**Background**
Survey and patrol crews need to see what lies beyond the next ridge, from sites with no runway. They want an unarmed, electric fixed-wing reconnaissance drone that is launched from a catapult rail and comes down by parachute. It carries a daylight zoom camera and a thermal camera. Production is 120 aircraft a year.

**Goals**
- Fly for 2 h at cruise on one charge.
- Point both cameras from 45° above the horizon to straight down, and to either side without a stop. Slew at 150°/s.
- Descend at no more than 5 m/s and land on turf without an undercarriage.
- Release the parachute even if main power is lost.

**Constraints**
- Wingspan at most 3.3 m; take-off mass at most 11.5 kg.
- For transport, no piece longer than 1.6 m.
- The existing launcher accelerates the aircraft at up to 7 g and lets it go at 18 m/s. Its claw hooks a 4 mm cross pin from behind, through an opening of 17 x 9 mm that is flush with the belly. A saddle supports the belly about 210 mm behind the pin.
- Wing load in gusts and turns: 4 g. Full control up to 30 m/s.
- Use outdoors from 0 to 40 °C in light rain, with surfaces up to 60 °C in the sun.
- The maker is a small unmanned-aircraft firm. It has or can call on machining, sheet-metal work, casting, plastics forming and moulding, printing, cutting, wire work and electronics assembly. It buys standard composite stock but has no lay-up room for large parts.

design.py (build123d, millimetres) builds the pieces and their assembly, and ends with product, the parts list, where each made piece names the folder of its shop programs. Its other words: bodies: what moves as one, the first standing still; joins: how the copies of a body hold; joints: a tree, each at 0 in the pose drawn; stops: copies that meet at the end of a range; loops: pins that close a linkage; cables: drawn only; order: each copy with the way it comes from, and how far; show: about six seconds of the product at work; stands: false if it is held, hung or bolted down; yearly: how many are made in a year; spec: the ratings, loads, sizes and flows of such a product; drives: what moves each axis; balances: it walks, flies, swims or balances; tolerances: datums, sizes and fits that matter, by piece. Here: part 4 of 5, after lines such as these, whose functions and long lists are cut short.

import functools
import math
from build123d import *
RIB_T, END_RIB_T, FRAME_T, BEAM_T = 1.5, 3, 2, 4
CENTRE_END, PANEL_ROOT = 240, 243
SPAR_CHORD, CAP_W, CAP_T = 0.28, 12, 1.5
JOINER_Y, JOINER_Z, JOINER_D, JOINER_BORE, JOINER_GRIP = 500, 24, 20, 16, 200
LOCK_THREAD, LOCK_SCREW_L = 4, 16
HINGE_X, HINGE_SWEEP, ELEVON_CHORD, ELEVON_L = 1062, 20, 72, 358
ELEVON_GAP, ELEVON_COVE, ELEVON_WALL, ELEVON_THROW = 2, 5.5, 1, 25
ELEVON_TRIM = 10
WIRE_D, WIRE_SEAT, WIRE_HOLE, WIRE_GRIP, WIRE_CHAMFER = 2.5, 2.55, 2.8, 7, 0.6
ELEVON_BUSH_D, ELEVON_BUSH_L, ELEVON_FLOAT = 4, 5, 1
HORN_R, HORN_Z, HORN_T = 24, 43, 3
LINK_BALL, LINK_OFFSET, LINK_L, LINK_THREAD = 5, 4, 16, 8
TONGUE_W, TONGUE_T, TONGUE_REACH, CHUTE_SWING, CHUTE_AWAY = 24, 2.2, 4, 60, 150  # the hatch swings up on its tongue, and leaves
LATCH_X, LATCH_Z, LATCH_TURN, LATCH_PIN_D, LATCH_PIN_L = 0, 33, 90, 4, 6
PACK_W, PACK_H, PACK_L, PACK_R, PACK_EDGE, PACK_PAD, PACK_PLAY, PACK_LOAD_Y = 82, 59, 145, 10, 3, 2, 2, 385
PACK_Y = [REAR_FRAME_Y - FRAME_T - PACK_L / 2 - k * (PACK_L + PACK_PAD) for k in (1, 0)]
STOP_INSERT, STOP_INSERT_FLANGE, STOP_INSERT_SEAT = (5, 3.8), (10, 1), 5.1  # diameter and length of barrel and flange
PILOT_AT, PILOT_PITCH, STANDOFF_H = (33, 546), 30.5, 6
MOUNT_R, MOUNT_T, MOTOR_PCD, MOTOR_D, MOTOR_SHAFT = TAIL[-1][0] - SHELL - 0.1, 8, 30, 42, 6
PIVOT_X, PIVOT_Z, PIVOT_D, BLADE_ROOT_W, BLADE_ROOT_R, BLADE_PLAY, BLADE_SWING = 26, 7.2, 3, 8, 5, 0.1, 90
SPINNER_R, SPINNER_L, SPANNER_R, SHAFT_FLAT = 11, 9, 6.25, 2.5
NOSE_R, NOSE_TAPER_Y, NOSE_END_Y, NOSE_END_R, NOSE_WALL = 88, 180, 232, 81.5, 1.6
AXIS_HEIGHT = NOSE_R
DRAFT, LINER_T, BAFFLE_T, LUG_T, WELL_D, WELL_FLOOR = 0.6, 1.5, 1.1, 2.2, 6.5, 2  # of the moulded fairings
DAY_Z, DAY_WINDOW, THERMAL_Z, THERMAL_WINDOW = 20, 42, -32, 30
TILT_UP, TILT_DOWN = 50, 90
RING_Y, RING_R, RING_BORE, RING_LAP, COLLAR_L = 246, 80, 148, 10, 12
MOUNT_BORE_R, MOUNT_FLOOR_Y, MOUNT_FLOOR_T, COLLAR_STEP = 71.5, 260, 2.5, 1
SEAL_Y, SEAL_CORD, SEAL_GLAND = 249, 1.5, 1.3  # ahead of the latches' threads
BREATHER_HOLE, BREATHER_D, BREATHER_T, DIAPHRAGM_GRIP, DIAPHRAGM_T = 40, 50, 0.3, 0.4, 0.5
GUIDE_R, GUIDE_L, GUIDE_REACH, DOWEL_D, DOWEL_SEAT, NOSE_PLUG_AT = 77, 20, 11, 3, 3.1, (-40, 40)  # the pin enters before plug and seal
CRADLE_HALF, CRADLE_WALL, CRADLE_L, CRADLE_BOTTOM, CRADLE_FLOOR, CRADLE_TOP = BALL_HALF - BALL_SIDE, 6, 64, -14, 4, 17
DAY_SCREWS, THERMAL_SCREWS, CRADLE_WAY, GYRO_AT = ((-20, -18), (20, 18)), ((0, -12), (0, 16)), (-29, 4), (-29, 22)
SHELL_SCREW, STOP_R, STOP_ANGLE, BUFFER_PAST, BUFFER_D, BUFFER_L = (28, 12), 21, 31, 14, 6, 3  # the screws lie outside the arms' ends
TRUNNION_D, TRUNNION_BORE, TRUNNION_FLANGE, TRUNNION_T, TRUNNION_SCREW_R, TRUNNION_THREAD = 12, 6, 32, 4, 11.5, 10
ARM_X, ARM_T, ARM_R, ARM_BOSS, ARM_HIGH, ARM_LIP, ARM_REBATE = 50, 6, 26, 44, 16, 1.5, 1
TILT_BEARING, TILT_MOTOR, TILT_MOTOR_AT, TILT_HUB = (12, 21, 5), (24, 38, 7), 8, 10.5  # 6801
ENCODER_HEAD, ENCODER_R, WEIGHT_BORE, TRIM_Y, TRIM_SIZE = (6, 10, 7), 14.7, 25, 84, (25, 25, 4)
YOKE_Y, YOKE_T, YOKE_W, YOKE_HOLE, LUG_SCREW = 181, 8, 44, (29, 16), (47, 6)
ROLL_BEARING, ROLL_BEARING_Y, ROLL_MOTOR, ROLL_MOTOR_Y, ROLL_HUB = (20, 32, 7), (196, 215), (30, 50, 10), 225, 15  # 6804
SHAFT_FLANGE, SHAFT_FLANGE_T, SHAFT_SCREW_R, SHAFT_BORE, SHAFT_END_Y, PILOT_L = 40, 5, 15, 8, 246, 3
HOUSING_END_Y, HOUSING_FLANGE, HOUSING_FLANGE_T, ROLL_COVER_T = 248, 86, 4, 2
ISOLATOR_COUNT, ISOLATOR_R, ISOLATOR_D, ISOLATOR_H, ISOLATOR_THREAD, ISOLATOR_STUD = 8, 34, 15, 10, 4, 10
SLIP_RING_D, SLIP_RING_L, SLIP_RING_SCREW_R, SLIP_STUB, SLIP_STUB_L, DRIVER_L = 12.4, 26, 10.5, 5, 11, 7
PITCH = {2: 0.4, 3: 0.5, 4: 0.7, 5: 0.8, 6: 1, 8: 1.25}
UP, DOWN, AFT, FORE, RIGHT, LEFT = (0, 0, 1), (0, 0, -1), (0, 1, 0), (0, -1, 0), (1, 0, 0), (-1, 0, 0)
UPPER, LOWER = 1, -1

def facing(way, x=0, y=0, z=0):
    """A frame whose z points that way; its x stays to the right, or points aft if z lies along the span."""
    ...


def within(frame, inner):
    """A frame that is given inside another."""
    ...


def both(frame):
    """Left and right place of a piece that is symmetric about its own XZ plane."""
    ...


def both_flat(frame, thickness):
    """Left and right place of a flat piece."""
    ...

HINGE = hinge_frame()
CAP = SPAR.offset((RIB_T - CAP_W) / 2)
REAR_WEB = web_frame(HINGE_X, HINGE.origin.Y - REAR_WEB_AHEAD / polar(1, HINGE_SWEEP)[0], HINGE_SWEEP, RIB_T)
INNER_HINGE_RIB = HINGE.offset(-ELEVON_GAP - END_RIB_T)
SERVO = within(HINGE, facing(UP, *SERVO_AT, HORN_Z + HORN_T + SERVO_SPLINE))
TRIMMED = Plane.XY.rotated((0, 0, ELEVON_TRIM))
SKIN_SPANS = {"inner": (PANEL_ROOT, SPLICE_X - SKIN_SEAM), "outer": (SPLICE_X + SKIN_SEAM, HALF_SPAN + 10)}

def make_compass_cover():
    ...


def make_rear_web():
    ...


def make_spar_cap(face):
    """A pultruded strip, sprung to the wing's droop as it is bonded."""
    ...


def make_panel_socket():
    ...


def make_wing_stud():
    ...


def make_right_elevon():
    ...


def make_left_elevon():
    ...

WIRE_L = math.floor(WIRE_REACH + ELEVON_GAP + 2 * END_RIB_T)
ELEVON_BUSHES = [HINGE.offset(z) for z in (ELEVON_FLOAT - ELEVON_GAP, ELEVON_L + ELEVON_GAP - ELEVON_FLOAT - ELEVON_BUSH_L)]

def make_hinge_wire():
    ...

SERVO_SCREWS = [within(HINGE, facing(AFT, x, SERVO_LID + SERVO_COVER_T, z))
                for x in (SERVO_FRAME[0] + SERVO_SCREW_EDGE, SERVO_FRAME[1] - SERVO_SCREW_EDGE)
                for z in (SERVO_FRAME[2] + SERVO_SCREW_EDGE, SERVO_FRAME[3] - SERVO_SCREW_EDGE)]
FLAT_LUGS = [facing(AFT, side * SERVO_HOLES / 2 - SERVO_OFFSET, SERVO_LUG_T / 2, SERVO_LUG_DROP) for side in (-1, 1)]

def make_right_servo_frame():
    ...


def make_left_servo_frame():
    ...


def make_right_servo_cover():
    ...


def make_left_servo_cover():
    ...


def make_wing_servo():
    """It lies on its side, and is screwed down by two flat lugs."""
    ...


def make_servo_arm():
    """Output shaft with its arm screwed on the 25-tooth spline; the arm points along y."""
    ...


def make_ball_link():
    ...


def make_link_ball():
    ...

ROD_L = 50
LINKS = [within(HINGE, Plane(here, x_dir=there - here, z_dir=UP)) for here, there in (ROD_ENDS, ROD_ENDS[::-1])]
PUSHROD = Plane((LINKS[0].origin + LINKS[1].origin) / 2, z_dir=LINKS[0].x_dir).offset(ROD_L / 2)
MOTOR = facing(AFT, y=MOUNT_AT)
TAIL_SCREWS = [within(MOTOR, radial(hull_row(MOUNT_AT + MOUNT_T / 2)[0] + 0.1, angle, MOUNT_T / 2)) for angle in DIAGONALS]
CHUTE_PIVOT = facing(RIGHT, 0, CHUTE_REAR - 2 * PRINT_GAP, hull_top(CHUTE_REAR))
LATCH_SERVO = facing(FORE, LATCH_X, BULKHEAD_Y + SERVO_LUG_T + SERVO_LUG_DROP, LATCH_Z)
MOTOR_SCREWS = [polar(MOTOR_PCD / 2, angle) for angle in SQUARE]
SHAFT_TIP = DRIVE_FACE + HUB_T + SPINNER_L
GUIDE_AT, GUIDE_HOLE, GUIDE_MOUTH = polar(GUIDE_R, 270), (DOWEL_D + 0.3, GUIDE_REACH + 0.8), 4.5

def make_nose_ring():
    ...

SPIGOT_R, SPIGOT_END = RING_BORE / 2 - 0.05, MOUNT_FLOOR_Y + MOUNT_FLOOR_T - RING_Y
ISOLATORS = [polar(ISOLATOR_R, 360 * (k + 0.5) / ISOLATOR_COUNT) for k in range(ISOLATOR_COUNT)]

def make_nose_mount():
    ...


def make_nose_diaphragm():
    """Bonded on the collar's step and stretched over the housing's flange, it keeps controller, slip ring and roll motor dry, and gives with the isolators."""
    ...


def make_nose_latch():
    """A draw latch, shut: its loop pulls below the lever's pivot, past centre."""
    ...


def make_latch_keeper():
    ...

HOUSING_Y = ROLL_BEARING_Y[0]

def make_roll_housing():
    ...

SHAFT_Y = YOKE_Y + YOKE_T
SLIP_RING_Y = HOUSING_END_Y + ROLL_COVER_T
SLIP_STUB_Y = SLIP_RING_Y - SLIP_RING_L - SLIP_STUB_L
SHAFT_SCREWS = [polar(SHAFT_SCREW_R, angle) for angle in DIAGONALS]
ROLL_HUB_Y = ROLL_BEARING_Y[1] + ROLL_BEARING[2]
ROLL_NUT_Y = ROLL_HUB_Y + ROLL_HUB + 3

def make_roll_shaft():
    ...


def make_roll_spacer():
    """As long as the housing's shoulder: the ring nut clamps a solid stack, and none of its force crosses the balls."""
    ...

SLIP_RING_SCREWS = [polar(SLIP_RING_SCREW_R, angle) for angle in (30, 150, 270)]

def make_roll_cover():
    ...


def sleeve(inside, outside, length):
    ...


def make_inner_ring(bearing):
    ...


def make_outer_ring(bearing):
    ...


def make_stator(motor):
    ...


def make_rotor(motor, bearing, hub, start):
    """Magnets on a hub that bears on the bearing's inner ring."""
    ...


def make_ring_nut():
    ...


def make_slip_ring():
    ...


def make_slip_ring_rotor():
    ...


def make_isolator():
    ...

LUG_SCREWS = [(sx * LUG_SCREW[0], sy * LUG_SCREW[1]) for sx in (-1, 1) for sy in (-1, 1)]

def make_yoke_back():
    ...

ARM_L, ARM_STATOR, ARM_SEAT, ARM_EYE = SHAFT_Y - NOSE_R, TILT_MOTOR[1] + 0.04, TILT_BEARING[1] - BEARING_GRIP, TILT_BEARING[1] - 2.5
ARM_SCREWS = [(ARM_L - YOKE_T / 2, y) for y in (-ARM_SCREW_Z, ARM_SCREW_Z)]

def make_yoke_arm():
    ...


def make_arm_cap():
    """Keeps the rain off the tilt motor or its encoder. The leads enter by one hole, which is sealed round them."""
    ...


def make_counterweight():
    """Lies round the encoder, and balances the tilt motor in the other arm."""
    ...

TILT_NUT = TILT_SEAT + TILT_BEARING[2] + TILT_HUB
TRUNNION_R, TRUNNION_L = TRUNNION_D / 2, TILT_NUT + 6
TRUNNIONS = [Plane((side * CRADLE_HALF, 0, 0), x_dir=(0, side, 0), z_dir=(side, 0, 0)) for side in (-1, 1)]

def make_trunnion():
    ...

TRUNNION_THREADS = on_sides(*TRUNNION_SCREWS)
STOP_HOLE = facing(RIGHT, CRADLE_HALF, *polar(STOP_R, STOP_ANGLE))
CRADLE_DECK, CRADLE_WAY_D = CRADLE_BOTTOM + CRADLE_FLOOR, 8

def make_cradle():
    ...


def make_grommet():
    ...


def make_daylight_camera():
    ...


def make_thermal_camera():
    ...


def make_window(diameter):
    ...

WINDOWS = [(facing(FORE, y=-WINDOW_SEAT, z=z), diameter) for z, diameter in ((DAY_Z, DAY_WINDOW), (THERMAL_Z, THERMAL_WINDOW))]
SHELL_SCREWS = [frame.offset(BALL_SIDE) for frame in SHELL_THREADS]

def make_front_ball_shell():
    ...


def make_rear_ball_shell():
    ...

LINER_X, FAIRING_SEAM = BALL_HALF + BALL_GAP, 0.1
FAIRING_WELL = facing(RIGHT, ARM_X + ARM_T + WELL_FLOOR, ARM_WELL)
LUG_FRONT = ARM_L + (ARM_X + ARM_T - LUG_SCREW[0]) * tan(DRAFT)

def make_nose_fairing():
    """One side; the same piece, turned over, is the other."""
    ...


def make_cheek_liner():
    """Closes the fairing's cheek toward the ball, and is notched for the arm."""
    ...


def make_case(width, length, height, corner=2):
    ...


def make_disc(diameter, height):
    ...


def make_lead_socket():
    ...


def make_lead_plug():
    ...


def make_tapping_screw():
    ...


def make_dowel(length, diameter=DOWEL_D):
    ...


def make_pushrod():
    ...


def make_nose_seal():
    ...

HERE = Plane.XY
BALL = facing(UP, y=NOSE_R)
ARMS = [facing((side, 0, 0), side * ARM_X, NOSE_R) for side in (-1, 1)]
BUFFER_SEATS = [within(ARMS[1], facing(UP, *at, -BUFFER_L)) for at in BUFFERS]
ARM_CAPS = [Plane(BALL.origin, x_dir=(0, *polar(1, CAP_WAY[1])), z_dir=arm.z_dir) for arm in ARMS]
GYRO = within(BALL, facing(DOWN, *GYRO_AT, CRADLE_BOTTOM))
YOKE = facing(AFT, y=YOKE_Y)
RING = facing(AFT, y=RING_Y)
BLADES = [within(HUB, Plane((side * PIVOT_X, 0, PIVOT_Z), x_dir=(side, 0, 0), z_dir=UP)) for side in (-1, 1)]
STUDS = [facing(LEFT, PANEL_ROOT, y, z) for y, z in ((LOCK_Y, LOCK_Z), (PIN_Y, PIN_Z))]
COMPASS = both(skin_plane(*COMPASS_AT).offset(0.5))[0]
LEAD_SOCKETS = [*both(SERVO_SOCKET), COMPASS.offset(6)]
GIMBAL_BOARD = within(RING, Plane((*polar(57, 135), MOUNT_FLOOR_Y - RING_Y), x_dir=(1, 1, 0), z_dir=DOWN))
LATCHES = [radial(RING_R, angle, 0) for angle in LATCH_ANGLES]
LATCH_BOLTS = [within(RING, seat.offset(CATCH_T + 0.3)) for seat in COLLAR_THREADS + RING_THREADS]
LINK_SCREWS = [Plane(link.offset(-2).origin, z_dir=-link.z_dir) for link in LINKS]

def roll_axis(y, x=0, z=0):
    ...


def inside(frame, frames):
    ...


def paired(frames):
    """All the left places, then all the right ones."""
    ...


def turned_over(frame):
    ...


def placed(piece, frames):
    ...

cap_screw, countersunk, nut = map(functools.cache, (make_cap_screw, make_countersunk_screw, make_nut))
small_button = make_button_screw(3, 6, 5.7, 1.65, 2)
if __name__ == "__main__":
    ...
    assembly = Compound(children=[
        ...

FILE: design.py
        *placed(make_rear_web(), both_flat(REAR_WEB, RIB_T)),  # Rear web
        *placed(make_spar_cap(UPPER), both_flat(CAP, CAP_W)),  # Upper spar cap
        *placed(make_spar_cap(LOWER), both_flat(CAP, CAP_W)),  # Lower spar cap
        *placed(make_panel_socket(), both(facing(RIGHT, PANEL_ROOT, JOINER_Y, JOINER_Z))),  # Panel socket
        *placed(make_wing_stud(), paired(STUDS)),  # Wing stud
        *placed(nut(6, 10, 5.2), paired([turned_over(stud.offset(-END_RIB_T)) for stud in STUDS])),  # Stud nut, thread lock
        Location() * make_compass_cover(),  # Compass cover-1
        COMPASS.location * make_case(19, 19, 6),  # Compass-1
        both(within(HINGE, TRIMMED))[0].location * make_left_elevon(),  # Left elevon-1
        within(HINGE, TRIMMED).location * make_right_elevon(),  # Right elevon-1
        *placed(make_hinge_wire(), both(INNER_HINGE_RIB)),  # Hinge wire
        *placed(sleeve(WIRE_SEAT, ELEVON_BUSH_D, ELEVON_BUSH_L), paired(ELEVON_BUSHES)),  # Elevon bush
        Location() * make_left_servo_frame(),  # Left servo frame-1
        Location() * make_right_servo_frame(),  # Right servo frame-1
        Location() * make_left_servo_cover(),  # Left servo cover-1
        Location() * make_right_servo_cover(),  # Right servo cover-1
        *placed(make_tapping_screw(), paired(SERVO_SCREWS)),  # Servo cover screw
        *placed(make_wing_servo(), both(SERVO)),  # Elevon servo
        *placed(make_tapping_screw(), paired(inside(SERVO, FLAT_LUGS))),  # Servo screw
        *placed(make_lead_socket(), LEAD_SOCKETS),  # Lead socket
        *placed(make_lead_plug(), LEAD_SOCKETS),  # Lead plug
        *placed(make_servo_arm(), [within(both(within(SERVO, TRIMMED))[0], HERE.rotated((0, 0, 180))), within(SERVO, TRIMMED)]),  # Servo arm
        *placed(make_pushrod(), both(PUSHROD)),  # Pushrod
        *placed(nut(3, 5.5, 2.4), paired([within(link, facing(RIGHT, LINK_L)) for link in LINKS])),  # Pushrod nut
        *placed(make_ball_link(), paired(LINKS)),  # Ball link
        *placed(make_link_ball(), paired(LINKS)),  # Link ball
        *placed(cap_screw(2, 12), paired(LINK_SCREWS)),  # Link screw
        *placed(nut(2, 4, 1.6), paired([link.offset(LINK_OFFSET + HORN_T) for link in LINKS])),  # Link nut, thread lock

        RING.location * make_nose_ring(),  # Nose ring-1
        RING.location * make_nose_mount(),  # Nose mount-1
        roll_axis(SEAL_Y).location * make_nose_seal(),  # Nose seal-1
        within(RING, facing(UP, *GUIDE_AT, GUIDE_REACH - GUIDE_L)).location * make_dowel(GUIDE_L),  # Guide pin-1
        *placed(make_nose_latch(), inside(RING, LATCHES)),  # Nose latch
        *placed(make_latch_keeper(), inside(RING, LATCHES)),  # Latch keeper
        *placed(small_button, LATCH_BOLTS),  # Nose latch screw
        GIMBAL_BOARD.location * make_case(22, 22, 7),  # Gimbal controller-1
        *placed(make_isolator(), [roll_axis(SLIP_RING_Y, *at) for at in ISOLATORS]),  # Isolator
        *placed(nut(4, 7, 3.2), [facing(way, x, y, z) for way, y in ((FORE, HOUSING_END_Y - HOUSING_FLANGE_T), (AFT, RING_Y + SPIGOT_END)) for x, z in ISOLATORS]),  # Isolator nut, thread lock
        RING.offset(SPIGOT_END).location * make_disc(BREATHER_D, BREATHER_T),  # Breather-1
        RING.offset(-COLLAR_STEP - DIAPHRAGM_T).location * make_nose_diaphragm(),  # Nose diaphragm-1
        roll_axis(HOUSING_Y).location * make_roll_housing(),  # Roll housing-1
        roll_axis(HOUSING_END_Y).location * make_roll_cover(),  # Roll cover-1
        *placed(make_outer_ring(ROLL_BEARING), map(roll_axis, ROLL_BEARING_Y)),  # Roll bearing outer ring
        *placed(make_inner_ring(ROLL_BEARING), map(roll_axis, ROLL_BEARING_Y)),  # Roll bearing inner ring
        roll_axis(HOUSING_Y + ROLL_BEARING[2]).location * make_roll_spacer(),  # Roll spacer-1
        roll_axis(ROLL_MOTOR_Y).location * make_stator(ROLL_MOTOR),  # Roll stator-1
        roll_axis(ROLL_HUB_Y).location * make_rotor(ROLL_MOTOR, ROLL_BEARING, ROLL_HUB, ROLL_MOTOR_Y - ROLL_HUB_Y),  # Roll rotor-1
        roll_axis(ROLL_HUB_Y + ROLL_HUB).location * sleeve(ROLL_BEARING[0] + 0.04, 29, 3),  # Roll encoder ring-1
        facing(FORE, -19, HOUSING_END_Y).location * make_case(8, 12, 11, 1),  # Roll encoder head-1
        roll_axis(ROLL_NUT_Y).location * make_ring_nut(),  # Ring nut-1
        roll_axis(SLIP_RING_Y).location * make_slip_ring(),  # Slip ring-1

        roll_axis(SLIP_STUB_Y).location * make_slip_ring_rotor(),  # Slip ring rotor-1
        roll_axis(SLIP_STUB_Y).location * sleeve(SLIP_STUB + 0.04, SHAFT_BORE - 0.04, DRIVER_L),  # Slip ring driver-1
        *placed(cap_screw(2, 4), inside(roll_axis(SLIP_RING_Y), [facing(UP, *at, 2) for at in SLIP_RING_SCREWS])),  # Slip ring screw
        roll_axis(SHAFT_Y).location * make_roll_shaft(),  # Roll shaft-1
        YOKE.location * make_yoke_back(),  # Yoke back-1
        *placed(cap_screw(3, 12), inside(YOKE, [facing(DOWN, *at) for at in SHAFT_SCREWS])),  # Shaft screw
        *placed(make_yoke_arm(), ARMS),  # Yoke arm
        *placed(cap_screw(3, 12), [within(arm, facing(UP, *at, ARM_T)) for arm in ARMS for at in ARM_SCREWS]),  # Arm screw
        *placed(make_dowel(2 * BUFFER_L), BUFFER_SEATS),  # Buffer pin
        *placed(sleeve(DOWEL_D + 0.05, BUFFER_D, BUFFER_L), BUFFER_SEATS),  # Tilt buffer
        *placed(make_outer_ring(TILT_BEARING), [arm.offset(ARM_LIP) for arm in ARMS]),  # Tilt bearing outer ring
        *placed(make_inner_ring(TILT_BEARING), [arm.offset(ARM_LIP) for arm in ARMS]),  # Tilt bearing inner ring
        ARMS[1].offset(TILT_MOTOR_AT).location * make_stator(TILT_MOTOR),  # Tilt stator-1
        ARMS[1].offset(ARM_LIP + TILT_BEARING[2]).location * make_rotor(TILT_MOTOR, TILT_BEARING, TILT_HUB, 2),  # Tilt rotor-1
        ARMS[0].offset(ARM_LIP + TILT_BEARING[2]).location * make_rotor((22, 0, 4), TILT_BEARING, TILT_HUB, 3),  # Tilt encoder ring-1
        within(ARMS[0], facing(UP, ENCODER_R, 0, TILT_MOTOR_AT)).location * make_case(*ENCODER_HEAD, 1),  # Tilt encoder head-1
        ARMS[0].offset(TILT_MOTOR_AT).location * make_counterweight(),  # Counterweight-1
        *placed(make_arm_cap(), ARM_CAPS),  # Arm cap
        *placed(nut(TRUNNION_THREAD, 16, 5), inside(BALL, [side.offset(TILT_NUT) for side in TRUNNIONS])),  # Trunnion nut
        *placed(make_nose_fairing(), [Plane(BALL.origin, x_dir=LEFT, z_dir=DOWN), BALL]),  # Nose fairing
        *placed(make_cheek_liner(), both(within(BALL, facing(RIGHT, LINER_X)))),  # Cheek liner
        *placed(cap_screw(3, 10), inside(YOKE, [facing(UP, *at, YOKE_T + LUG_FRONT - ARM_L + LUG_T) for at in LUG_SCREWS])),  # Fairing screw
        *placed(cap_screw(3, 8), both(within(BALL, FAIRING_WELL))),  # Cheek screw
        BALL.location * make_cradle(),  # Cradle-1
        *placed(make_trunnion(), inside(BALL, TRUNNIONS)),  # Trunnion
        within(BALL, TRUNNIONS[0].offset(-CRADLE_WALL - 2)).location * sleeve(4, TRUNNION_BORE - 0.05, TRUNNION_L + CRADLE_WALL + 2),  # Cable grommet-1
        within(BALL, facing(UP, *CRADLE_WAY, CRADLE_BOTTOM)).location * make_grommet(),  # Cradle grommet-1
        *placed(countersunk(3, 10), inside(BALL, [seat.offset(TRUNNION_T) for seat in TRUNNION_THREADS])),  # Trunnion screw
        within(BALL, STOP_HOLE.offset(-4.5)).location * make_dowel(10),  # Tilt stop pin-1
        GYRO.location * make_case(16, 16, 5, 1),  # Gyro-1
        within(BALL, facing(FORE, y=TRIM_Y)).location * make_case(*TRIM_SIZE),  # Trim weight-1
        BALL.location * make_daylight_camera(),  # Daylight camera-1
        *placed(cap_screw(3, 8), inside(BALL, [facing(DOWN, *at, CRADLE_BOTTOM) for at in DAY_SCREWS])),  # Daylight camera screw
        BALL.location * make_thermal_camera(),  # Thermal camera-1
        *placed(countersunk(3, 8), inside(BALL, [facing(UP, *at, CRADLE_DECK) for at in THERMAL_SCREWS])),  # Thermal camera screw
        BALL.location * make_front_ball_shell(),  # Front ball shell-1
        BALL.location * make_rear_ball_shell(),  # Rear ball shell-1
        *placed(countersunk(3, 8), inside(BALL, SHELL_SCREWS)),  # Shell screw
        within(BALL, WINDOWS[0][0]).location * make_window(DAY_WINDOW),  # Daylight window-1
        within(BALL, WINDOWS[1][0]).location * make_window(THERMAL_WINDOW),  # Thermal window-1
    ])
    assembly.move(Pos(0, 0, AXIS_HEIGHT))


# ---------------------------------------------------------------- The product

GREY, BLACK = "#8d867b paint", "#0e0e12 paint"


def aloft(point):
    x, y, z = point
    return [x, y, z + AXIS_HEIGHT]


def made(material, finish, *names):
    return {name: {"folder": name.lower().replace(" ", "_"), "material": material, "finish": finish} for name in names}


def standard(size, *names, finish="stainless steel"):
    return {name: {"bought": size, "finish": finish} for name in names}


def unit(what, material, finish, grams, **more):
    return {"bought": what, "material": material, "finish": finish, "grams": grams, **more}


def tapped(diameter, depth, frames, pitch=None, male=False):
    return [{"male": male, "d": diameter, "pitch": pitch or PITCH[diameter], "from": list(f.origin), "to": list(f.offset(-depth).origin)} for f in frames]


def some(name, *numbers):
    return [f"{name}-{n}" for n in numbers]


def every(name, count):
    return some(name, *range(1, count + 1))


def single(*names):
    return [f"{name}-1" for name in names]


CARBON, LAMINATE, ALLOY = "carbon fibre", "phenolic laminate", "aluminium 6061-T6"
SERVO_UNIT = "sealed digital servo 8.4 V, 1.5 N m peak, 300:1 steel gears, magnetic encoder, 25-tooth arm"
WING_SERVO_UNIT = f"{SERVO_UNIT}, wing case with flat lugs"
MOTOR_UNIT = "brushless outrunner motor 42 x 51, 420 rpm/V, 22 V 1000 W, 6 mm shaft with flat and M6 end"
ROLL_UNIT, TILT_UNIT = "frameless brushless motor 50 x 10, 12 V, 0.2 N m", "frameless brushless motor 38 x 7, 12 V, 0.1 N m"
ROLL_ENCODER, TILT_ENCODER = "absolute magnetic ring encoder, 20 mm bore", "absolute magnetic ring encoder, 12 mm bore"
SLIP_RING_UNIT, LINK_UNIT = "capsule slip ring 12.4 mm, 18 ways, 2 A", "ball link M3 with 5 mm ball for M2"

PIECES = {
    **made("PC", GREY, "Belly shell", "Back shell"),
    **made("PC", GREY, *[f"{hand} {length} {face} skin" for hand in ("Left", "Right") for length in SKIN_SPANS for face in ("upper", "lower")]),
    **made(LAMINATE, "#2e2a26 plastic", "Front frame", "Main frame", "Battery frame", "Bulkhead", "Rear frame", "Tail frame", "Keel", "Battery tray", "Battery rail", "Battery stop", "Battery lid",
           "Avionics tray", "Parachute floor", "Inner rib", "End rib", "Root rib", "Socket rib", "Second rib", "Third rib", "Fourth rib", "Fifth rib", "Spar web", "Rear web"),
    **made(LAMINATE, GREY, "Tip rib", "Inner hinge rib", "Outer hinge rib"),
    **made("PA12", GREY, "Battery hatch", "Parachute hatch", "Left root cap", "Right root cap", "Vent cowl", "Left elevon", "Right elevon", "Left servo cover", "Right servo cover"),
    **made("PA12", "#aaa191 paint", "Antenna cover", "Compass cover", "Front inspection cap", "Rear inspection cap"),
    **made("PA12", "black plastic", "Battery sill", "Parachute sill", "Lead guard", "Left lock block", "Right lock block", "Left servo frame", "Right servo frame", "Arm cap"),
    **made("PA12", BLACK, "Front ball shell", "Rear ball shell"),
    **made("ASA", BLACK, "Nose fairing"),
    **made("ABS", "black plastic", "Cheek liner"),
    **made(ALLOY, "black anodised aluminium", "Launch plate", "Motor mount", "Roll housing", "Roll cover", "Yoke back", "Yoke arm", "Cradle"),
    **made(ALLOY, GREY, "Nose ring"),
    **made(ALLOY, BLACK, "Nose mount"),
    **made(ALLOY, "anodised aluminium", "Roll shaft", "Roll spacer", "Trunnion", "Spinner", "Socket cheek"),
    **made("aluminium 7075-T6", "anodised aluminium", "Propeller yoke"),
    **made("stainless steel 303", "stainless steel", "Wing stud"),
    **made("stainless steel 304", "stainless steel", "Hinge wire", "Counterweight"),
    **made("brass C360", "brass", "Pin bush"),
    **made("rubber EPDM", "black rubber", "Nose diaphragm"),
    **made("foam", "black rubber", "Pack cushion"),
    **made("FR4", "green", "Power board"),
    **standard("ISO10642 M5x10", "Launch plate screw"),
    **standard("ISO10642 M3x8", "Thermal camera screw", "Shell screw"),
    **standard("ISO10642 M3x10", "Trunnion screw"),
    **standard("ISO7380 M3x6", "Board screw", "Tail screw"),
    **standard("ISO7380 M3x6", "Nose latch screw", finish="blackened steel"),
    **standard("ISO7380 M3x8", "Hatch screw"),
    **standard(f"ISO7380 M{LOCK_THREAD}x{LOCK_SCREW_L}", "Lock screw, nylon patch", finish="blackened steel"),
    **standard("ISO4762 M2x4", "Slip ring screw"),
    **standard("ISO4762 M2x8", "Latch servo screw"),
    **standard("ISO4762 M2x12", "Link screw", "Latch pin screw"),
    **standard("ISO4762 M3x8", "Cheek screw", "Daylight camera screw", finish="blackened steel"),
    **standard("ISO4762 M3x10", "Fairing screw"),
    **standard("ISO4762 M3x12", "Shaft screw", "Arm screw"),
    **standard("ISO4762 M3x20", "Pivot screw"),
    **standard("ISO4762 M4x10", "Motor screw, thread lock"),
    **standard("ISO4026 M3x4", "Yoke set screw, thread lock"),
    **standard("TAPPING 2.9x9.5", "Servo cover screw", "Servo screw"),
    **standard("ISO4032 M2", "Latch servo nut", "Latch pin nut, thread lock", "Link nut, thread lock"),
    **standard("ISO4032 M3", "Standoff nut", "Pushrod nut"),
    **standard("ISO4032 M4", "Isolator nut, thread lock"),
    **standard("ISO4032 M6", "Stud nut, thread lock"),
    **standard("ISO10511 M3", "Pivot nut"),
    **standard("ISO4035 M10x0.75", "Trunnion nut"),
    **standard("INSERT M3x6", "Hatch insert", finish="brass"),
    **standard(f"ISO2338 3x{GUIDE_L}", "Guide pin"),
    **standard("ISO2338 3x10", "Tilt stop pin"),
    **standard("ISO2338 4x18", "Launch pin", finish="blackened steel"),
    **standard(f"ROD M3x{ROD_L}", "Pushrod"),
    **standard("BEARING 6804", "Roll bearing outer ring", "Roll bearing inner ring"),  # all four with rubber seals, 2RS
    **standard("BEARING 6801", "Tilt bearing outer ring", "Tilt bearing inner ring"),
    **standard("ISO2338 3x6", "Buffer pin"),
    "Tilt buffer": unit("silicone sleeve 6 x 3, 3 long", "silicone", "black rubber", 0.1),
    "Elevon bush": unit("brass sleeve bearing 2.5 x 4 x 5", "brass", "brass", 0.3),
    "Latch pin": unit("spacer sleeve for M2, 4 x 6", "stainless steel", "stainless steel", 0.4),
    "Battery pad": unit("self-adhesive foam tape 3 thick, 30 x 20", "foam", "black rubber", 0.3),  # squeezed by a third
    "Controller tie": unit("cable tie 4.8 x 160", "PA6", "black plastic", 1, flexible=True),
    "Hatch gasket": unit("self-adhesive closed-cell EPDM foam tape 1.5 thick, 3 x 880", "foam", "black rubber", 0.6),  # squeezed by a third
    "Stop screw": unit("captive knurled thumb screw M3 x 12", "stainless steel", "stainless steel", 4, threads=tapped(3, 12, [HERE], male=True)),
    "Stop insert": unit("flanged bonding insert M3, barrel 5 x 3.8, flange 10 x 1", "steel", "zinc steel", 0.9,
                        threads=tapped(3, STOP_INSERT[1] + STOP_INSERT_FLANGE[1], [HERE.offset(STOP_INSERT[1])])),
    "Breather": unit("self-adhesive waterproof vent patch 50", "fabric", "white fabric", 0.3),
    "Nose seal": unit("O-ring 144 x 1.5, EPDM 50 Shore A, fitted with silicone grease", "rubber EPDM", "black rubber", 1),  # squeezed by 13 %
    "Nose latch": unit("miniature over-centre draw latch with wire loop, curved base, 400 N", "stainless steel", "blackened steel", 9),
    "Latch keeper": unit("hook keeper for a miniature draw latch, curved base", "stainless steel", "blackened steel", 2),
    **{f"{face} spar cap": unit("pultruded carbon strip 12 x 1.5, 1350 long", CARBON, "black plastic", 38) for face in ("Upper", "Lower")},
    **{f"{hand} seam tape": unit("glass tape 30 wide, 1370 long, with its resin", "glass fibre", "white fabric", 16) for hand in ("Left", "Right")},
    **{f"{hand} centre seam tape": unit("glass tape 40 wide, 115 long, with its resin", "glass fibre", "white fabric", 2) for hand in ("Left", "Right")},
    "Centre socket": unit("carbon tube 23 x 20, 480 long", CARBON, "black plastic", 73),
    "Panel socket": unit("carbon tube 23 x 20 with end plug, 203 long", CARBON, "black plastic", 32),
    "Joiner": unit("ground carbon tube 20 x 16, 400 long", CARBON, "black plastic", 70),
    "Joiner stop": unit("ground carbon tube 20 x 16, 86 long", CARBON, "black plastic", 15),
    "Propeller blade": unit("carbon folding propeller blade 14 x 9.5, 8 mm root", CARBON, "black plastic", 12),
    "Motor stator": unit(MOTOR_UNIT, "steel", "dark grey paint", 135, threads=tapped(4, 7.5, [facing(UP, *at) for at in MOTOR_SCREWS])),
    "Motor rotor": unit(MOTOR_UNIT, "steel", "#c8641e paint", 95, threads=tapped(MOTOR_SHAFT, SPINNER_L + 2, [HERE.offset(SHAFT_TIP)], male=True)),
    "Motor controller": unit("brushless motor controller 6S 80 A with brake, potted", "aluminium", "black anodised aluminium", 80),
    "Motor socket": unit("keyed three-pole socket, 60 A", "PA6", "#d8b21e plastic", 4),
    "Motor plug": unit("keyed three-pole plug, 60 A", "PA6", "#d8b21e plastic", 4),
    "Battery": unit("Li-ion battery 6S 21.6 V 15 Ah 324 Wh, with protection board, thermistor, pull tape and XT90 plug", "cells", "#2a4f9e plastic", 1330),
    "Glide tape": unit("self-adhesive nylon glide tape 50 x 0.5, 440 long", "PA6", "white plastic", 12),
    "Battery strap": unit("hook-and-loop strap 20 x 360", "fabric", "black fabric", 6, flexible=True),
    "Power module": unit("power module 6S 90 A with fuse, current sensor and two XT90 sockets", "ABS", "black plastic", 55),
    "Arming socket": unit("anti-spark arming switch 90 A with auxiliary pole, socket", "PA6", "black plastic", 9),
    "Arming plug": unit("anti-spark arming switch 90 A with auxiliary pole, removable plug", "PA6", "#c0281e plastic", 7),
    "Backup cell": unit("backup Li-ion pack 2S 7.4 V 0.35 Ah, 3.5 A, with protection and thermistor", "cells", "#2a4f9e plastic", 22),
    "Autopilot": unit("autopilot 5 V 2 W with inertial, pressure and airspeed sensors", "FR4", "dark grey plastic", 22),
    "Satellite receiver": unit("satellite receiver with patch antenna, 5 V", "ABS", "white plastic", 24),
    "Radio": unit("telemetry and video radio 12 V 6 W, two 50 ohm ports for antenna diversity", "aluminium", "aluminium", 55),
    "Antenna": unit("patch antenna 50 ohm", "FR4", "white plastic", 10),
    "Dipole": unit("self-adhesive dipole antenna 50 ohm, 60 x 10", "FR4", "black plastic", 2),
    "Compass": unit("three-axis compass module 5 V", "ABS", "black plastic", 4),
    "Pitot tube": unit("pitot tube 4 x 120", "aluminium", "aluminium", 4),
    "Plug": unit("keyed blind-mate plug, 12 ways, 5 A", "PA6", "black plastic", 4),
    "Socket": unit("keyed blind-mate socket, 12 ways, 5 A", "PA6", "black plastic", 4),
    "Lead socket": unit("keyed latching socket, 4 ways, 3 A", "PA6", "white plastic", 0.5),
    "Lead plug": unit("keyed latching plug, 4 ways, 3 A", "PA6", "white plastic", 0.5),
    "Standoff": unit("male-female standoff M3 x 6", "stainless steel", "stainless steel", 1.3, threads=tapped(3, 5, [HERE.offset(STANDOFF_H)]) + tapped(3, 6.5, [HERE], male=True)),
    "Parachute": unit("ultralight annular parachute 2.3 m, drag coefficient 2.2, in its bag, with riser and bridle of 3 mm HMPE", "fabric", "#e0661c fabric", 360),
    "Pilot chute": unit("spring-loaded pilot chute 450, 25 N packed, with its line to the bag", "fabric", "white fabric", 60),
    "Latch servo": unit(SERVO_UNIT, "aluminium", "black anodised aluminium", 36),
    "Latch arm": unit(SERVO_UNIT, "aluminium", "aluminium", 4),
    "Elevon servo": unit(WING_SERVO_UNIT, "aluminium", "black anodised aluminium", 36),
    "Servo arm": unit(WING_SERVO_UNIT, "aluminium", "aluminium", 4),
    "Ball link": unit(LINK_UNIT, "PA6-GF30", "black plastic", 0.5, threads=tapped(3, LINK_THREAD + 1.5, [facing(RIGHT, LINK_L)])),
    "Link ball": unit(LINK_UNIT, "stainless steel", "stainless steel", 0.5),
    "Gimbal controller": unit("two-axis gimbal controller 12 V 3 A", "FR4", "green plastic", 8),
    "Gyro": unit("six-axis inertial sensor 12 V, on the encoder's serial bus", "FR4", "black plastic", 3),
    "Trim weight": unit("self-adhesive steel trim weight 20 g", "steel", "zinc steel", 20),  # trimmed to balance each ball
    "Isolator": unit("vibration isolator 15 x 10 with two studs M4 x 10, silicone 70 Shore A, 180 N/mm", "steel", "#3c3c40 plastic", 7,
                     threads=tapped(ISOLATOR_THREAD, ISOLATOR_STUD, [HERE, HERE.offset(ISOLATOR_H + ISOLATOR_STUD)], male=True)),
    "Roll stator": unit(ROLL_UNIT, "steel", "copper", 68),
    "Roll rotor": unit(ROLL_UNIT, "steel", "steel", 32),
    "Tilt stator": unit(TILT_UNIT, "steel", "copper", 28),
    "Tilt rotor": unit(TILT_UNIT, "steel", "steel", 17),
    "Roll encoder ring": unit(ROLL_ENCODER, "steel", "blackened steel", 7),
    "Roll encoder head": unit(ROLL_ENCODER, "FR4", "green plastic", 2),
    "Tilt encoder ring": unit(TILT_ENCODER, "steel", "blackened steel", 9),
    "Tilt encoder head": unit(TILT_ENCODER, "FR4", "green plastic", 1),
    "Ring nut": unit("slotted lock nut M20 x 1", "stainless steel", "stainless steel", 11, threads=tapped(20, 5, [HERE.offset(5)], pitch=1)),
    "Slip ring": unit(SLIP_RING_UNIT, "ABS", "black plastic", 7),
    "Slip ring rotor": unit(SLIP_RING_UNIT, "ABS", "black plastic", 2),
    "Slip ring driver": unit("nitrile sleeve 8 x 5, 7 long", "rubber NBR", "black rubber", 0.3),
    "Cable grommet": unit("silicone sleeve 6 x 4, 37 long", "silicone", "white rubber", 0.7),
    "Cradle grommet": unit("flanged silicone grommet 8 x 5", "silicone", "black rubber", 0.3),
    "Daylight camera": unit("30x zoom block camera 12 V 4 W", "aluminium", "dark grey paint", 260, threads=tapped(3, 6, [facing(DOWN, *at, CRADLE_DECK) for at in DAY_SCREWS])),
    "Thermal camera": unit("thermal camera 640 x 480, 12 V 2 W", "aluminium", "dark grey paint", 130, threads=tapped(3, 6, [facing(UP, *at, CRADLE_BOTTOM) for at in THERMAL_SCREWS])),
    "Daylight window": unit("coated glass window 42 x 2", "glass", "clear", 7),
    "Thermal window": unit("germanium window 30 x 2", "glass", "#3a3f48 paint", 7.5),
}

ELEVON_UP, ELEVON_DOWN = ELEVON_THROW - ELEVON_TRIM, -ELEVON_THROW - ELEVON_TRIM
HANDS = ((1, "Left"), (2, "Right"))
PANEL_RIBS = ("Socket rib", "Second rib", "Third rib", "Fourth rib", "Fifth rib")

BODIES = {
    "airframe": single("Belly shell"),
    "sensor yoke": single("Roll shaft", "Roll rotor", "Roll encoder ring", "Ring nut", "Roll spacer", "Slip ring rotor", "Slip ring driver", "Yoke back", "Tilt stator", "Tilt encoder head", "Counterweight")
    + [copy for name in ("Roll bearing inner ring", "Yoke arm", "Arm cap", "Buffer pin", "Tilt buffer", "Tilt bearing outer ring", "Nose fairing", "Cheek liner", "Cheek screw") for copy in every(name, 2)]
    + every("Shaft screw", 4) + every("Arm screw", 4) + every("Fairing screw", 4),
    "sensor ball": single("Cradle", "Tilt rotor", "Tilt encoder ring", "Tilt stop pin", "Cable grommet", "Cradle grommet", "Gyro", "Trim weight", "Daylight camera", "Thermal camera",
                          "Front ball shell", "Rear ball shell", "Daylight window", "Thermal window")
    + [copy for name in ("Trunnion", "Trunnion nut", "Tilt bearing inner ring", "Daylight camera screw", "Thermal camera screw") for copy in every(name, 2)]
    + every("Trunnion screw", 6) + every("Shell screw", 4),
    "propeller": single("Motor rotor", "Yoke set screw, thread lock", "Propeller yoke", "Spinner") + every("Pivot screw", 2) + every("Pivot nut", 2),
    "parachute latch": single("Latch arm", "Latch pin", "Latch pin screw", "Latch pin nut, thread lock"),
    "parachute hatch": single("Parachute hatch", "Pilot chute"),
}


def hinge(name, on, moves, frame, limits=None, way=1, **more):
    return {"name": name, "type": "hinge", "on": on, "moves": moves, "at": aloft(frame.origin), "axis": list(frame.z_dir * way), **({"range": limits} if limits else {}), **more}


def drive(joint, fixed, moving, rated, peak, speed):
    return {"joint": joint, "by": [fixed, moving], "rated": rated, "peak": peak, "speed": speed, "brake": False}


JOINTS = [
    hinge("sensor roll", "airframe", "sensor yoke", roll_axis(HOUSING_Y + 13)),
    hinge("sensor tilt", "sensor yoke", "sensor ball", facing(RIGHT, y=NOSE_R), [-TILT_UP, TILT_DOWN]),
    hinge("propeller", "airframe", "propeller", MOTOR.offset(-20)),
    hinge("parachute latch", "airframe", "parachute latch", LATCH_SERVO, [0, LATCH_TURN], -1),
    {"name": "parachute hatch", "type": "turn-slide", "on": "airframe", "moves": "parachute hatch", "at": aloft(CHUTE_PIVOT.origin), "axis": list(UP), "about": list(LEFT),
     "range": {"slide": [0, CHUTE_AWAY], "turn": [0, CHUTE_SWING]}, "comes_out": True, "after": {"parachute latch": LATCH_TURN, "parachute hatch.turn": CHUTE_SWING}, "holds_by": "load"},  # pilot chute and wind move it
]
DRIVES = [
    drive("sensor roll", "Roll stator-1", "Roll rotor-1", 0.2, 0.5, 200),
    drive("sensor tilt", "Tilt stator-1", "Tilt rotor-1", 0.1, 0.25, 200),
    drive("propeller", "Motor stator-1", "Motor rotor-1", 0.7, 1.2, 48000),
    drive("parachute latch", "Latch servo-1", "Latch arm-1", 0.5, 1.5, 400),
]
LOOPS, STOPS = [], []

for n, hand in HANDS:
    side, way = hand.lower(), 2 * n - 3
    arm_end, horn_end = 2 * n - 1, 2 * n
    BODIES |= {
        f"{side} blade": some("Propeller blade", n),
        f"{side} servo arm": [f"Servo arm-{n}", f"Link ball-{arm_end}", f"Link screw-{arm_end}", f"Link nut, thread lock-{arm_end}"],
        f"{side} pushrod": [f"Pushrod-{n}", *some("Ball link", arm_end, horn_end), *some("Pushrod nut", arm_end, horn_end)],
        f"{side} elevon": [f"{hand} elevon-1", *some("Elevon bush", arm_end, horn_end), f"Link ball-{horn_end}", f"Link screw-{horn_end}", f"Link nut, thread lock-{horn_end}"],
    }
    JOINTS += [
        hinge(f"{side} blade", "propeller", f"{side} blade", facing(DOWN, *BLADES[n - 1].origin), [0, BLADE_SWING], way, holds_by="load"),  # flung open by the spin, folded by the wind
        hinge(f"{side} servo", "airframe", f"{side} servo arm", both(SERVO)[n - 1], [ELEVON_DOWN, ELEVON_UP], way),
        hinge(f"{side} pushrod", f"{side} servo arm", f"{side} pushrod", both(LINKS[0])[n - 1], None, way),  # both ends are ball joints
        hinge(f"{side} elevon", "airframe", f"{side} elevon", both(HINGE.offset(ELEVON_L / 2))[n - 1], None, way),
    ]
    DRIVES.append(drive(f"{side} servo", f"Elevon servo-{n}", f"Servo arm-{n}", 0.5, 1.5, 400))
    LOOPS.append({"between": [f"{side} pushrod", f"{side} elevon"], "at": aloft(both(LINKS[1])[n - 1].origin), "axis": list(both(LINKS[1])[n - 1].z_dir)})
    STOPS += [{"joint": f"{side} blade", "at": at, "between": [f"Propeller blade-{n}", "Propeller yoke-1"]} for at in (0, BLADE_SWING)]


def joined(how, first, *others):
    return [[first, other, how] for other in others]


# Glue is epoxy on the airframe, retaining compound on round metal seats, and silicone sealant on windows, sleeves, grommets, caps and diaphragm.
# The ball's seam and the holes in its sides take a bead of peelable sealant, which is not drawn
# Screws and nuts on metal threads take medium thread lock; those that the crew opens (hatch, battery stop, wing locks) have a nylon patch
JOINS = [
    *joined("glue", "Belly shell-1", *single("Back shell", "Front frame", "Main frame", "Battery frame", "Bulkhead", "Rear frame", "Keel", "Parachute floor", "Tail frame", "Nose ring", "Vent cowl")),
    *joined("glue", "Back shell-1", *single("Front frame", "Bulkhead", "Tail frame", "Nose ring", "Battery sill", "Parachute sill", "Arming socket")),
    *joined("glue", "Battery tray-1", *single("Front frame", "Main frame", "Battery frame", "Bulkhead", "Rear frame", "Keel"), *every("Stop insert", 2)),
    *joined("glue", "Battery tray-1", "Glide tape-1"),  # self-adhesive
    *joined("glue", "Battery sill-1", "Hatch gasket-1"),  # self-adhesive
    *joined("glue", "Tail frame-1", "Dipole-1"),  # self-adhesive
    *joined("glue", "Lead guard-1", *single("Motor mount", "Motor socket")),
    *joined("press", "Motor socket-1", "Motor plug-1"),  # held by its sprung contacts
    *joined("glue", "Battery lid-1", *single("Bulkhead", "Rear frame", "Pack cushion")),
    *joined("glue", "Main frame-1", "Power module-1"),  # foam tape, cut off to change it
    *joined("glue", "Battery-1", "Battery pad-1"),  # self-adhesive
    *joined("glue", "Avionics tray-1", *single("Main frame", "Battery frame", "Bulkhead")),
    *joined("glue", "Avionics tray-1", *single("Satellite receiver", "Radio", "Backup cell")),  # interlocking tape, pulled off by hand
    *joined("glue", "Parachute floor-1", *single("Rear frame", "Parachute sill")),
    *joined("tie", "Motor controller-1", *every("Controller tie", 2)),
    *joined("glue", "Centre socket-1", "Joiner stop-1"),
    *joined("glue", "Front frame-1", "Socket-3"),
    *joined("glue", "Launch plate-1", "Launch pin-1"),
    *joined("glue", "Nose ring-1", *single("Left root cap", "Right root cap")),
    *[[f"Nose latch-{n}", f"Latch keeper-{n}", "linked"] for n in (1, 2)],
    *joined("glue", "Belly shell-1", *single("Antenna cover", "Front inspection cap", "Rear inspection cap")),  # the four underside covers and what they carry are taped on
    *joined("glue", "Compass cover-1", *single("Left inner lower skin", "Compass")),
    *joined("glue", "Compass-1", "Lead socket-3"),
    *[[f"Lead socket-{n}", f"Lead plug-{n}", "press"] for n in (1, 2, 3)],  # their latches are not drawn
    *joined("glue", "Antenna cover-1", "Antenna-1"),
    *joined("glue", "Right lock block-1", "Pitot tube-1"),
    *joined("press", "Arming socket-1", "Arming plug-1"),  # held by its sprung contacts and pulled by hand
    *joined("press", "Battery sill-1", *every("Hatch insert", 3)),  # the inserts in nylon are knurled and melted in
    *joined("tie", "Battery tray-1", "Battery strap-1"),
    *joined("rests", "Parachute-1", "Parachute floor-1"),  # the shut hatch squeezes pilot chute and bag onto the floor
    *joined("glue", "Parachute hatch-1", "Pilot chute-1"),
    *joined("glue", "Nose mount-1", "Plug-3", "Guide pin-1"),
    *joined("glue", "Nose mount-1", *single("Gimbal controller", "Breather")),  # self-adhesive
    *joined("press", "Roll housing-1", *every("Roll bearing outer ring", 2)),
    *joined("glue", "Roll housing-1", "Roll stator-1"),
    *joined("glue", "Roll cover-1", "Roll encoder head-1"),
    *joined("glue", "Roll shaft-1", "Roll rotor-1"),
    *joined("glue", "Slip ring driver-1", *single("Roll shaft", "Slip ring rotor")),
    *joined("glue", "Nose diaphragm-1", *single("Nose mount", "Roll housing")),
    *joined("glue", "Yoke arm-1", *single("Tilt encoder head", "Counterweight")),
    *joined("glue", "Yoke arm-2", "Tilt stator-1", *every("Buffer pin", 2)),
    *joined("glue", "Trunnion-1", "Cable grommet-1"),
    *joined("glue", "Cradle-1", *single("Cradle grommet", "Tilt stop pin", "Gyro")),
    *joined("glue", "Rear ball shell-1", "Trim weight-1"),  # self-adhesive
    *joined("glue", "Trunnion-2", "Tilt rotor-1"),
    *joined("glue", "Front ball shell-1", *single("Daylight window", "Thermal window")),
]
for n, hand in HANDS:
    JOINS += [
        *joined("glue", f"Socket cheek-{n}", *single("Main frame", "Battery frame", "Bulkhead", "Centre socket")),  # its eyes are sealed into the back shell
        *joined("glue", f"Battery rail-{n}", *single("Main frame", "Battery frame", "Bulkhead")),
        *joined("glue", f"Inner rib-{n}", "Centre socket-1"),
        *joined("glue", f"End rib-{n}", "Centre socket-1", f"Pin bush-{n}", f"Socket-{n}", f"{hand} lock block-1"),  # bush and socket set with the panel in place
        *joined("glue", f"Rear web-{n}", f"Inner hinge rib-{n}", f"Outer hinge rib-{n}"),
        *joined("glue", f"{hand} servo frame-1", f"Lead socket-{n}"),
        *joined("glue", f"Panel socket-{n}", f"Root rib-{n}", f"Socket rib-{n}"),
        *joined("glue", f"Root rib-{n}", f"Plug-{n}"),
        *joined("glue", f"Outer hinge rib-{n}", f"Hinge wire-{n}"),  # one drop, broken by a twist at the tip rib to change the elevon
        *joined("glue", f"{hand} elevon-1", *some("Elevon bush", 2 * n - 1, 2 * n)),
        *joined("glue", f"Buffer pin-{n}", f"Tilt buffer-{n}"),
        *[[f"{hand} {length} upper skin-1", f"{hand} {length} lower skin-1", "glue"] for length in SKIN_SPANS],
        *joined("glue", f"Spar web-{n}", *[f"{name}-{n}" for name in ("Root rib", "Panel socket", *PANEL_RIBS)]),
        *joined("press", f"Yoke arm-{n}", f"Tilt bearing outer ring-{n}"),
        *joined("glue", f"Yoke arm-{n}", f"Arm cap-{n}"),
        *joined("glue", f"Nose fairing-{n}", f"Cheek liner-{n}"),
    ]
    for face, shell in (("upper", "Back shell-1"), ("lower", "Belly shell-1")):
        cap = f"{face.capitalize()} spar cap"
        JOINS += joined("glue", shell, f"Inner rib-{n}", f"End rib-{n}", *single(f"{hand} lock block", f"{hand} centre seam tape", f"{hand} root cap"))
        JOINS += joined("glue", f"{hand} inner {face} skin-1", f"{hand} seam tape-1", *[f"{name}-{n}" for name in (cap, "Rear web", "Root rib", *PANEL_RIBS[:3])])
        JOINS += joined("glue", f"{hand} outer {face} skin-1", f"{hand} seam tape-1", f"{hand} servo frame-1",
                        *[f"{name}-{n}" for name in (cap, "Rear web", *PANEL_RIBS[2:], "Tip rib", "Inner hinge rib", "Outer hinge rib")])
        JOINS += joined("glue", f"{cap}-{n}", f"Spar web-{n}")


def put(copies, way=None, travel=100, **more):
    return {"put": [copies] if isinstance(copies, str) else copies, **({"from": list(way), "travel": travel} if way else {}), **more}


def driven_in(name, frames, first=1, travel=40):
    """Each copy comes along the axis of its own seat."""
    return [put(f"{name}-{first + k}", frame.z_dir, travel) for k, frame in enumerate(frames)]


def group(name, *work):
    return {"group": name, "steps": list(work)}


def centre_wing_steps(n, hand):
    """The ribs slide onto the socket; the shells, closed round them, set their incidence."""
    out = Vector(2 * n - 3, 0, 0)
    return [
        group(f"{hand} end rib", put(f"End rib-{n}"), put([f"Pin bush-{n}", f"Socket-{n}"], -out, 40), put(f"{hand} lock block-1", -out, 40)),
        put(f"Inner rib-{n}", out, 200),
        put(f"@{hand} end rib", out, 40),
    ]


def panel_steps(n, hand):
    inboard, hinge_line, links = (3 - 2 * n, 0, 0), both(HINGE)[n - 1], (2 * n - 1, 2 * n)
    above = hinge_line.y_dir * (2 * n - 3)
    return [
        group(f"{hand} root", put(f"Root rib-{n}"), put([*some("Wing stud", *links), f"Plug-{n}"], inboard, 50), put(some("Stud nut, thread lock", *links), -Vector(inboard), 30)),
        group(f"{hand} pushrod", put(f"Pushrod-{n}"), *[put(copies, -both(link)[n - 1].x_dir, 30) for k, link in zip(links, LINKS) for copies in (f"Pushrod nut-{k}", [f"Ball link-{k}", f"Link ball-{k}"])]),
        group(f"{hand} elevon", put(f"{hand} elevon-1"), *[put(f"Elevon bush-{k}", hinge_line.z_dir * way, 20) for k, way in zip(links, (-1, 1))]),
        group(f"{hand} rear web", put(f"Rear web-{n}"), put([f"Inner hinge rib-{n}", f"Outer hinge rib-{n}"], hinge_line.x_dir, 30)),
        group(f"{hand} panel",
              put(f"{hand} inner lower skin-1"),
              put(f"{hand} outer lower skin-1", -Vector(inboard), 30),
              put([f"Lower spar cap-{n}", f"{hand} servo frame-1"], UP, 200),
              put(f"@{hand} rear web", UP, 200),
              put(f"Lead socket-{n}", above, 200),
              put(f"{hand} seam tape-1", UP, 200),
              put(f"Spar web-{n}", UP, 200),
              put([f"{name}-{n}" for name in (*PANEL_RIBS, "Tip rib")], UP, 200),
              put(f"@{hand} root", inboard, 40),
              put(f"Panel socket-{n}", inboard, 260),
              put(f"Upper spar cap-{n}", UP, 200),
              *[put(f"{hand} {length} upper skin-1", UP, 200) for length in SKIN_SPANS],
              put(f"@{hand} elevon", hinge_line.x_dir, 150),
              put(f"Hinge wire-{n}", hinge_line.z_dir, WIRE_L + 20),
              put([f"Elevon servo-{n}", f"Servo arm-{n}"], above, 200),
              put([*some("Servo screw", *links), f"Lead plug-{n}"], above, 200),
              put(f"{hand} servo cover-1", above, 200),
              put(some("Servo cover screw", *range(4 * n - 3, 4 * n + 1)), above, 200),
              put(f"@{hand} pushrod", above, 200),
              put(some("Link screw", *links), path=[list(hinge_line.z_dir * -14), list(above * 200)]),
              put(some("Link nut, thread lock", *links), path=[list(hinge_line.z_dir * 5), list(above * 200)])),
        put(f"Joiner-{n}", -Vector(inboard), 220),
        put(f"@{hand} panel", -Vector(inboard), 260),
        put(f"Lock screw, nylon patch-{n}", DOWN, 150),
    ]


ORDER = [
    group("avionics", put("Avionics tray-1"), put(every("Standoff", 8) + single("Satellite receiver", "Radio", "Backup cell"), UP, 40), put(every("Standoff nut", 8), DOWN, 20),
          put(single("Power board", "Autopilot"), UP, 40), put(every("Board screw", 8), UP, 40)),  # in service, a ball-end key reaches the outer screws through the hatch
    group("bulkhead", put("Bulkhead-1"), put(single("Latch servo", "Latch arm"), AFT, 50), put(every("Latch servo screw", 2), FORE, 40),
          put(every("Latch servo nut", 2), path=[[0, 4, 0], [0, 30, 0], [0, 0, 60]]), put("Latch pin-1", AFT, 20), put("Latch pin screw-1", AFT, 30),
          put("Latch pin nut, thread lock-1", path=[[0, -5, 0], [0, 0, 40]])),
    put("Main frame-1"),
    put("Power module-1", FORE, 40),
    put("Battery tray-1", AFT, 260),
    put("Battery frame-1", AFT, 160),
    group("launch socket", put("Launch plate-1"), put("Launch pin-1", RIGHT, 40)),
    put("@launch socket", DOWN, 40),
    put(["Keel-1", *every("Stop insert", 2)], DOWN, 40),
    put(every("Launch plate screw", 4), UP, 150),
    put("Glide tape-1", path=[[0, 0, 12], [0, -460, 0]]),
    put("@avionics", path=[[0, 2 * FRAME_T, 0], [0, 0, 80]]),
    put("@bulkhead", AFT, 120),
    put(every("Battery rail", 2), AFT, 240),
    put("Battery lid-1", AFT, 80),
    put("Pack cushion-1", AFT, 30),
    put("Rear frame-1", AFT, 30),
    put("Front frame-1", FORE, 30),
    put("Socket-3", FORE, 40),
    put("Parachute floor-1", AFT, 40),
    put(every("Socket cheek", 2), path=[[0, -FRAME_T - 1, 0], [0, 0, 100]]),
    put("Motor controller-1", AFT, 160),
    put(every("Controller tie", 2), in_place="tied"),
    group("centre socket", put("Centre socket-1"), put("Joiner stop-1", RIGHT, 300)),
    put("@centre socket", RIGHT, 500),
    *[step for n, hand in HANDS for step in centre_wing_steps(n, hand)],
    put("Belly shell-1", DOWN, 160),
    group("tail frame", put("Tail frame-1"), put("Dipole-1", AFT, 20)),
    put("@tail frame", UP, 120),
    put(single("Left centre seam tape", "Right centre seam tape"), UP),
    group("back", put("Back shell-1"), put(single("Battery sill", "Parachute sill"), DOWN, 120), put(every("Hatch insert", 3) + single("Arming socket", "Hatch gasket"), UP, 50)),
    put("@back", UP, 120),
    put("Nose ring-1", FORE, 40),
    put(single("Left root cap", "Right root cap"), FORE, 40),
    put("Vent cowl-1", LEFT, 50),
    put("Pitot tube-1", FORE, 160),
    group("antenna", put("Antenna cover-1"), put("Antenna-1", UP, 30)),
    put("@antenna", DOWN),
    put(single("Front inspection cap", "Rear inspection cap"), DOWN),

    group("motor", put("Motor mount-1"), put(single("Motor stator", "Motor rotor"), FORE, 40), put(every("Motor screw, thread lock", 4), AFT, 40),
          put("Lead guard-1", FORE, 120), put("Motor socket-1", FORE, 40), put("Motor plug-1", FORE, 40)),
    put("@motor", AFT, 140),
    *driven_in("Tail screw", TAIL_SCREWS, travel=60),
    put("Propeller yoke-1", AFT, 40),
    put("Spinner-1", AFT, 30),
    put("Yoke set screw, thread lock-1", DOWN),
    put(every("Propeller blade", 2), AFT, 40),
    put(every("Pivot screw", 2), DOWN),
    put(every("Pivot nut", 2), UP),

    group("roll unit", put("Roll housing-1"),
          put(["Roll bearing outer ring-1", "Roll bearing inner ring-1"], FORE, 20), put("Roll shaft-1", FORE, 70), put("Roll spacer-1", AFT, 60),
          put(["Roll bearing outer ring-2", "Roll bearing inner ring-2"], AFT, 50), put(single("Roll stator", "Roll rotor"), AFT, 40), put("Roll encoder ring-1", AFT, 30), put("Ring nut-1", AFT, 30),
          group("roll cover", put("Roll cover-1"), put("Roll encoder head-1", FORE, 20)), put("@roll cover", AFT, 30),
          put(every("Isolator", ISOLATOR_COUNT), AFT, 30), put(every("Isolator nut, thread lock", ISOLATOR_COUNT), FORE, 70),
          group("slip ring", put(single("Slip ring", "Slip ring rotor")), put("Slip ring driver-1", FORE, 20)), put("@slip ring", AFT, 50), put(every("Slip ring screw", 3), AFT, 30),
          put("Yoke back-1", FORE, 20), put(every("Shaft screw", 4), FORE, 30)),
    group("rear shell", put("Rear ball shell-1"), put("Trim weight-1", FORE)),
    group("ball", put("Cradle-1"), put(single("Thermal camera", "Cradle grommet", "Gyro"), DOWN, 30), put(every("Thermal camera screw", 2), UP, 50), put("Daylight camera-1", UP, 50),
          put(every("Daylight camera screw", 2), DOWN, 60), put("Trunnion-1", LEFT, 20), put("Trunnion-2", RIGHT, 20), *driven_in("Trunnion screw", TRUNNION_THREADS, travel=50),
          put("Tilt stop pin-1", RIGHT, 50), put("Front ball shell-1", FORE), put("@rear shell", AFT), *driven_in("Shell screw", SHELL_SCREWS, travel=50),
          put("Cable grommet-1", LEFT, 50), put(single("Daylight window", "Thermal window"), FORE, 30)),
    group("left arm", put("Yoke arm-1"), put(["Tilt bearing outer ring-1", "Tilt bearing inner ring-1"], LEFT, 40)),
    group("right arm", put("Yoke arm-2"), put(["Tilt bearing outer ring-2", "Tilt bearing inner ring-2"], RIGHT, 40), put(every("Buffer pin", 2), LEFT, 20), put(every("Tilt buffer", 2), LEFT, 20)),
    group("nose", put("@roll unit"), put("@right arm", RIGHT, 30), put(some("Arm screw", 3, 4), RIGHT), put("@ball", LEFT, 180), put("@left arm", LEFT, 50), put(some("Arm screw", 1, 2), LEFT, 50),
          put(single("Tilt encoder ring", "Tilt encoder head"), LEFT, 40), put("Counterweight-1", LEFT, 40), put(single("Tilt stator", "Tilt rotor"), RIGHT, 40),
          put("Trunnion nut-1", LEFT, 30), put("Trunnion nut-2", RIGHT, 30), put("Arm cap-1", LEFT, 30), put("Arm cap-2", RIGHT, 30),
          group("left fairing", put("Nose fairing-1"), put("Cheek liner-1", RIGHT, 60)), put("@left fairing", LEFT),
          group("right fairing", put("Nose fairing-2"), put("Cheek liner-2", LEFT, 60)), put("@right fairing", RIGHT),
          put(every("Fairing screw", 4), AFT), put("Cheek screw-1", LEFT, 60), put("Cheek screw-2", RIGHT, 60),
          group("mount", put("Nose mount-1"), put(["Plug-3", "Guide pin-1", "Breather-1"], AFT, 40), put(single("Gimbal controller", "Nose diaphragm"), FORE, 40), put("Nose seal-1", AFT, 30)),
          put("@mount", AFT, 50), put(every("Isolator nut, thread lock", 2 * ISOLATOR_COUNT)[ISOLATOR_COUNT:], AFT, 40)),
    put("@nose", FORE, 60),
    *driven_in("Latch keeper", inside(RING, LATCHES)),
    *[put(f"Nose latch-{n}", path=[[0, -1.5, 0], list(seat.z_dir * 40)]) for n, seat in enumerate(inside(RING, LATCHES), 1)],

    *driven_in("Nose latch screw", LATCH_BOLTS),

    put("Parachute-1", UP, 160),
    group("parachute hatch", put("Parachute hatch-1"), put("Pilot chute-1", DOWN, 40)),
    put("@parachute hatch", UP, 60, turn={"at": aloft(CHUTE_PIVOT.origin), "axis": list(LEFT), "angle": CHUTE_SWING},
        aside={copy: [8, 0, -5] for copy in BODIES["parachute latch"]}),  # the latch stands open
    group("front pack", put("Battery-1"), put("Battery pad-1", AFT, 20)),
    *[put(pack, path=[[0, PACK_LOAD_Y - y, 0], [0, 0, 160]]) for pack, y in (("Battery-2", PACK_Y[1]), ("@front pack", PACK_Y[0]))],
    put("Battery stop-1", UP, 160),
    put(every("Stop screw", 2), UP, 160),
    put("Battery strap-1", in_place="tied"),
    put("Battery hatch-1", UP, 50),
    put(every("Hatch screw", 3) + single("Arming plug"), UP, 40),
    *[step for n, hand in HANDS for step in panel_steps(n, hand)],
    group("compass", put("Compass cover-1"), put("Compass-1", UP, 30), *[put(copy, COMPASS.z_dir, 30) for copy in ("Lead socket-3", "Lead plug-3")]),
    put("@compass", DOWN, 150),
]
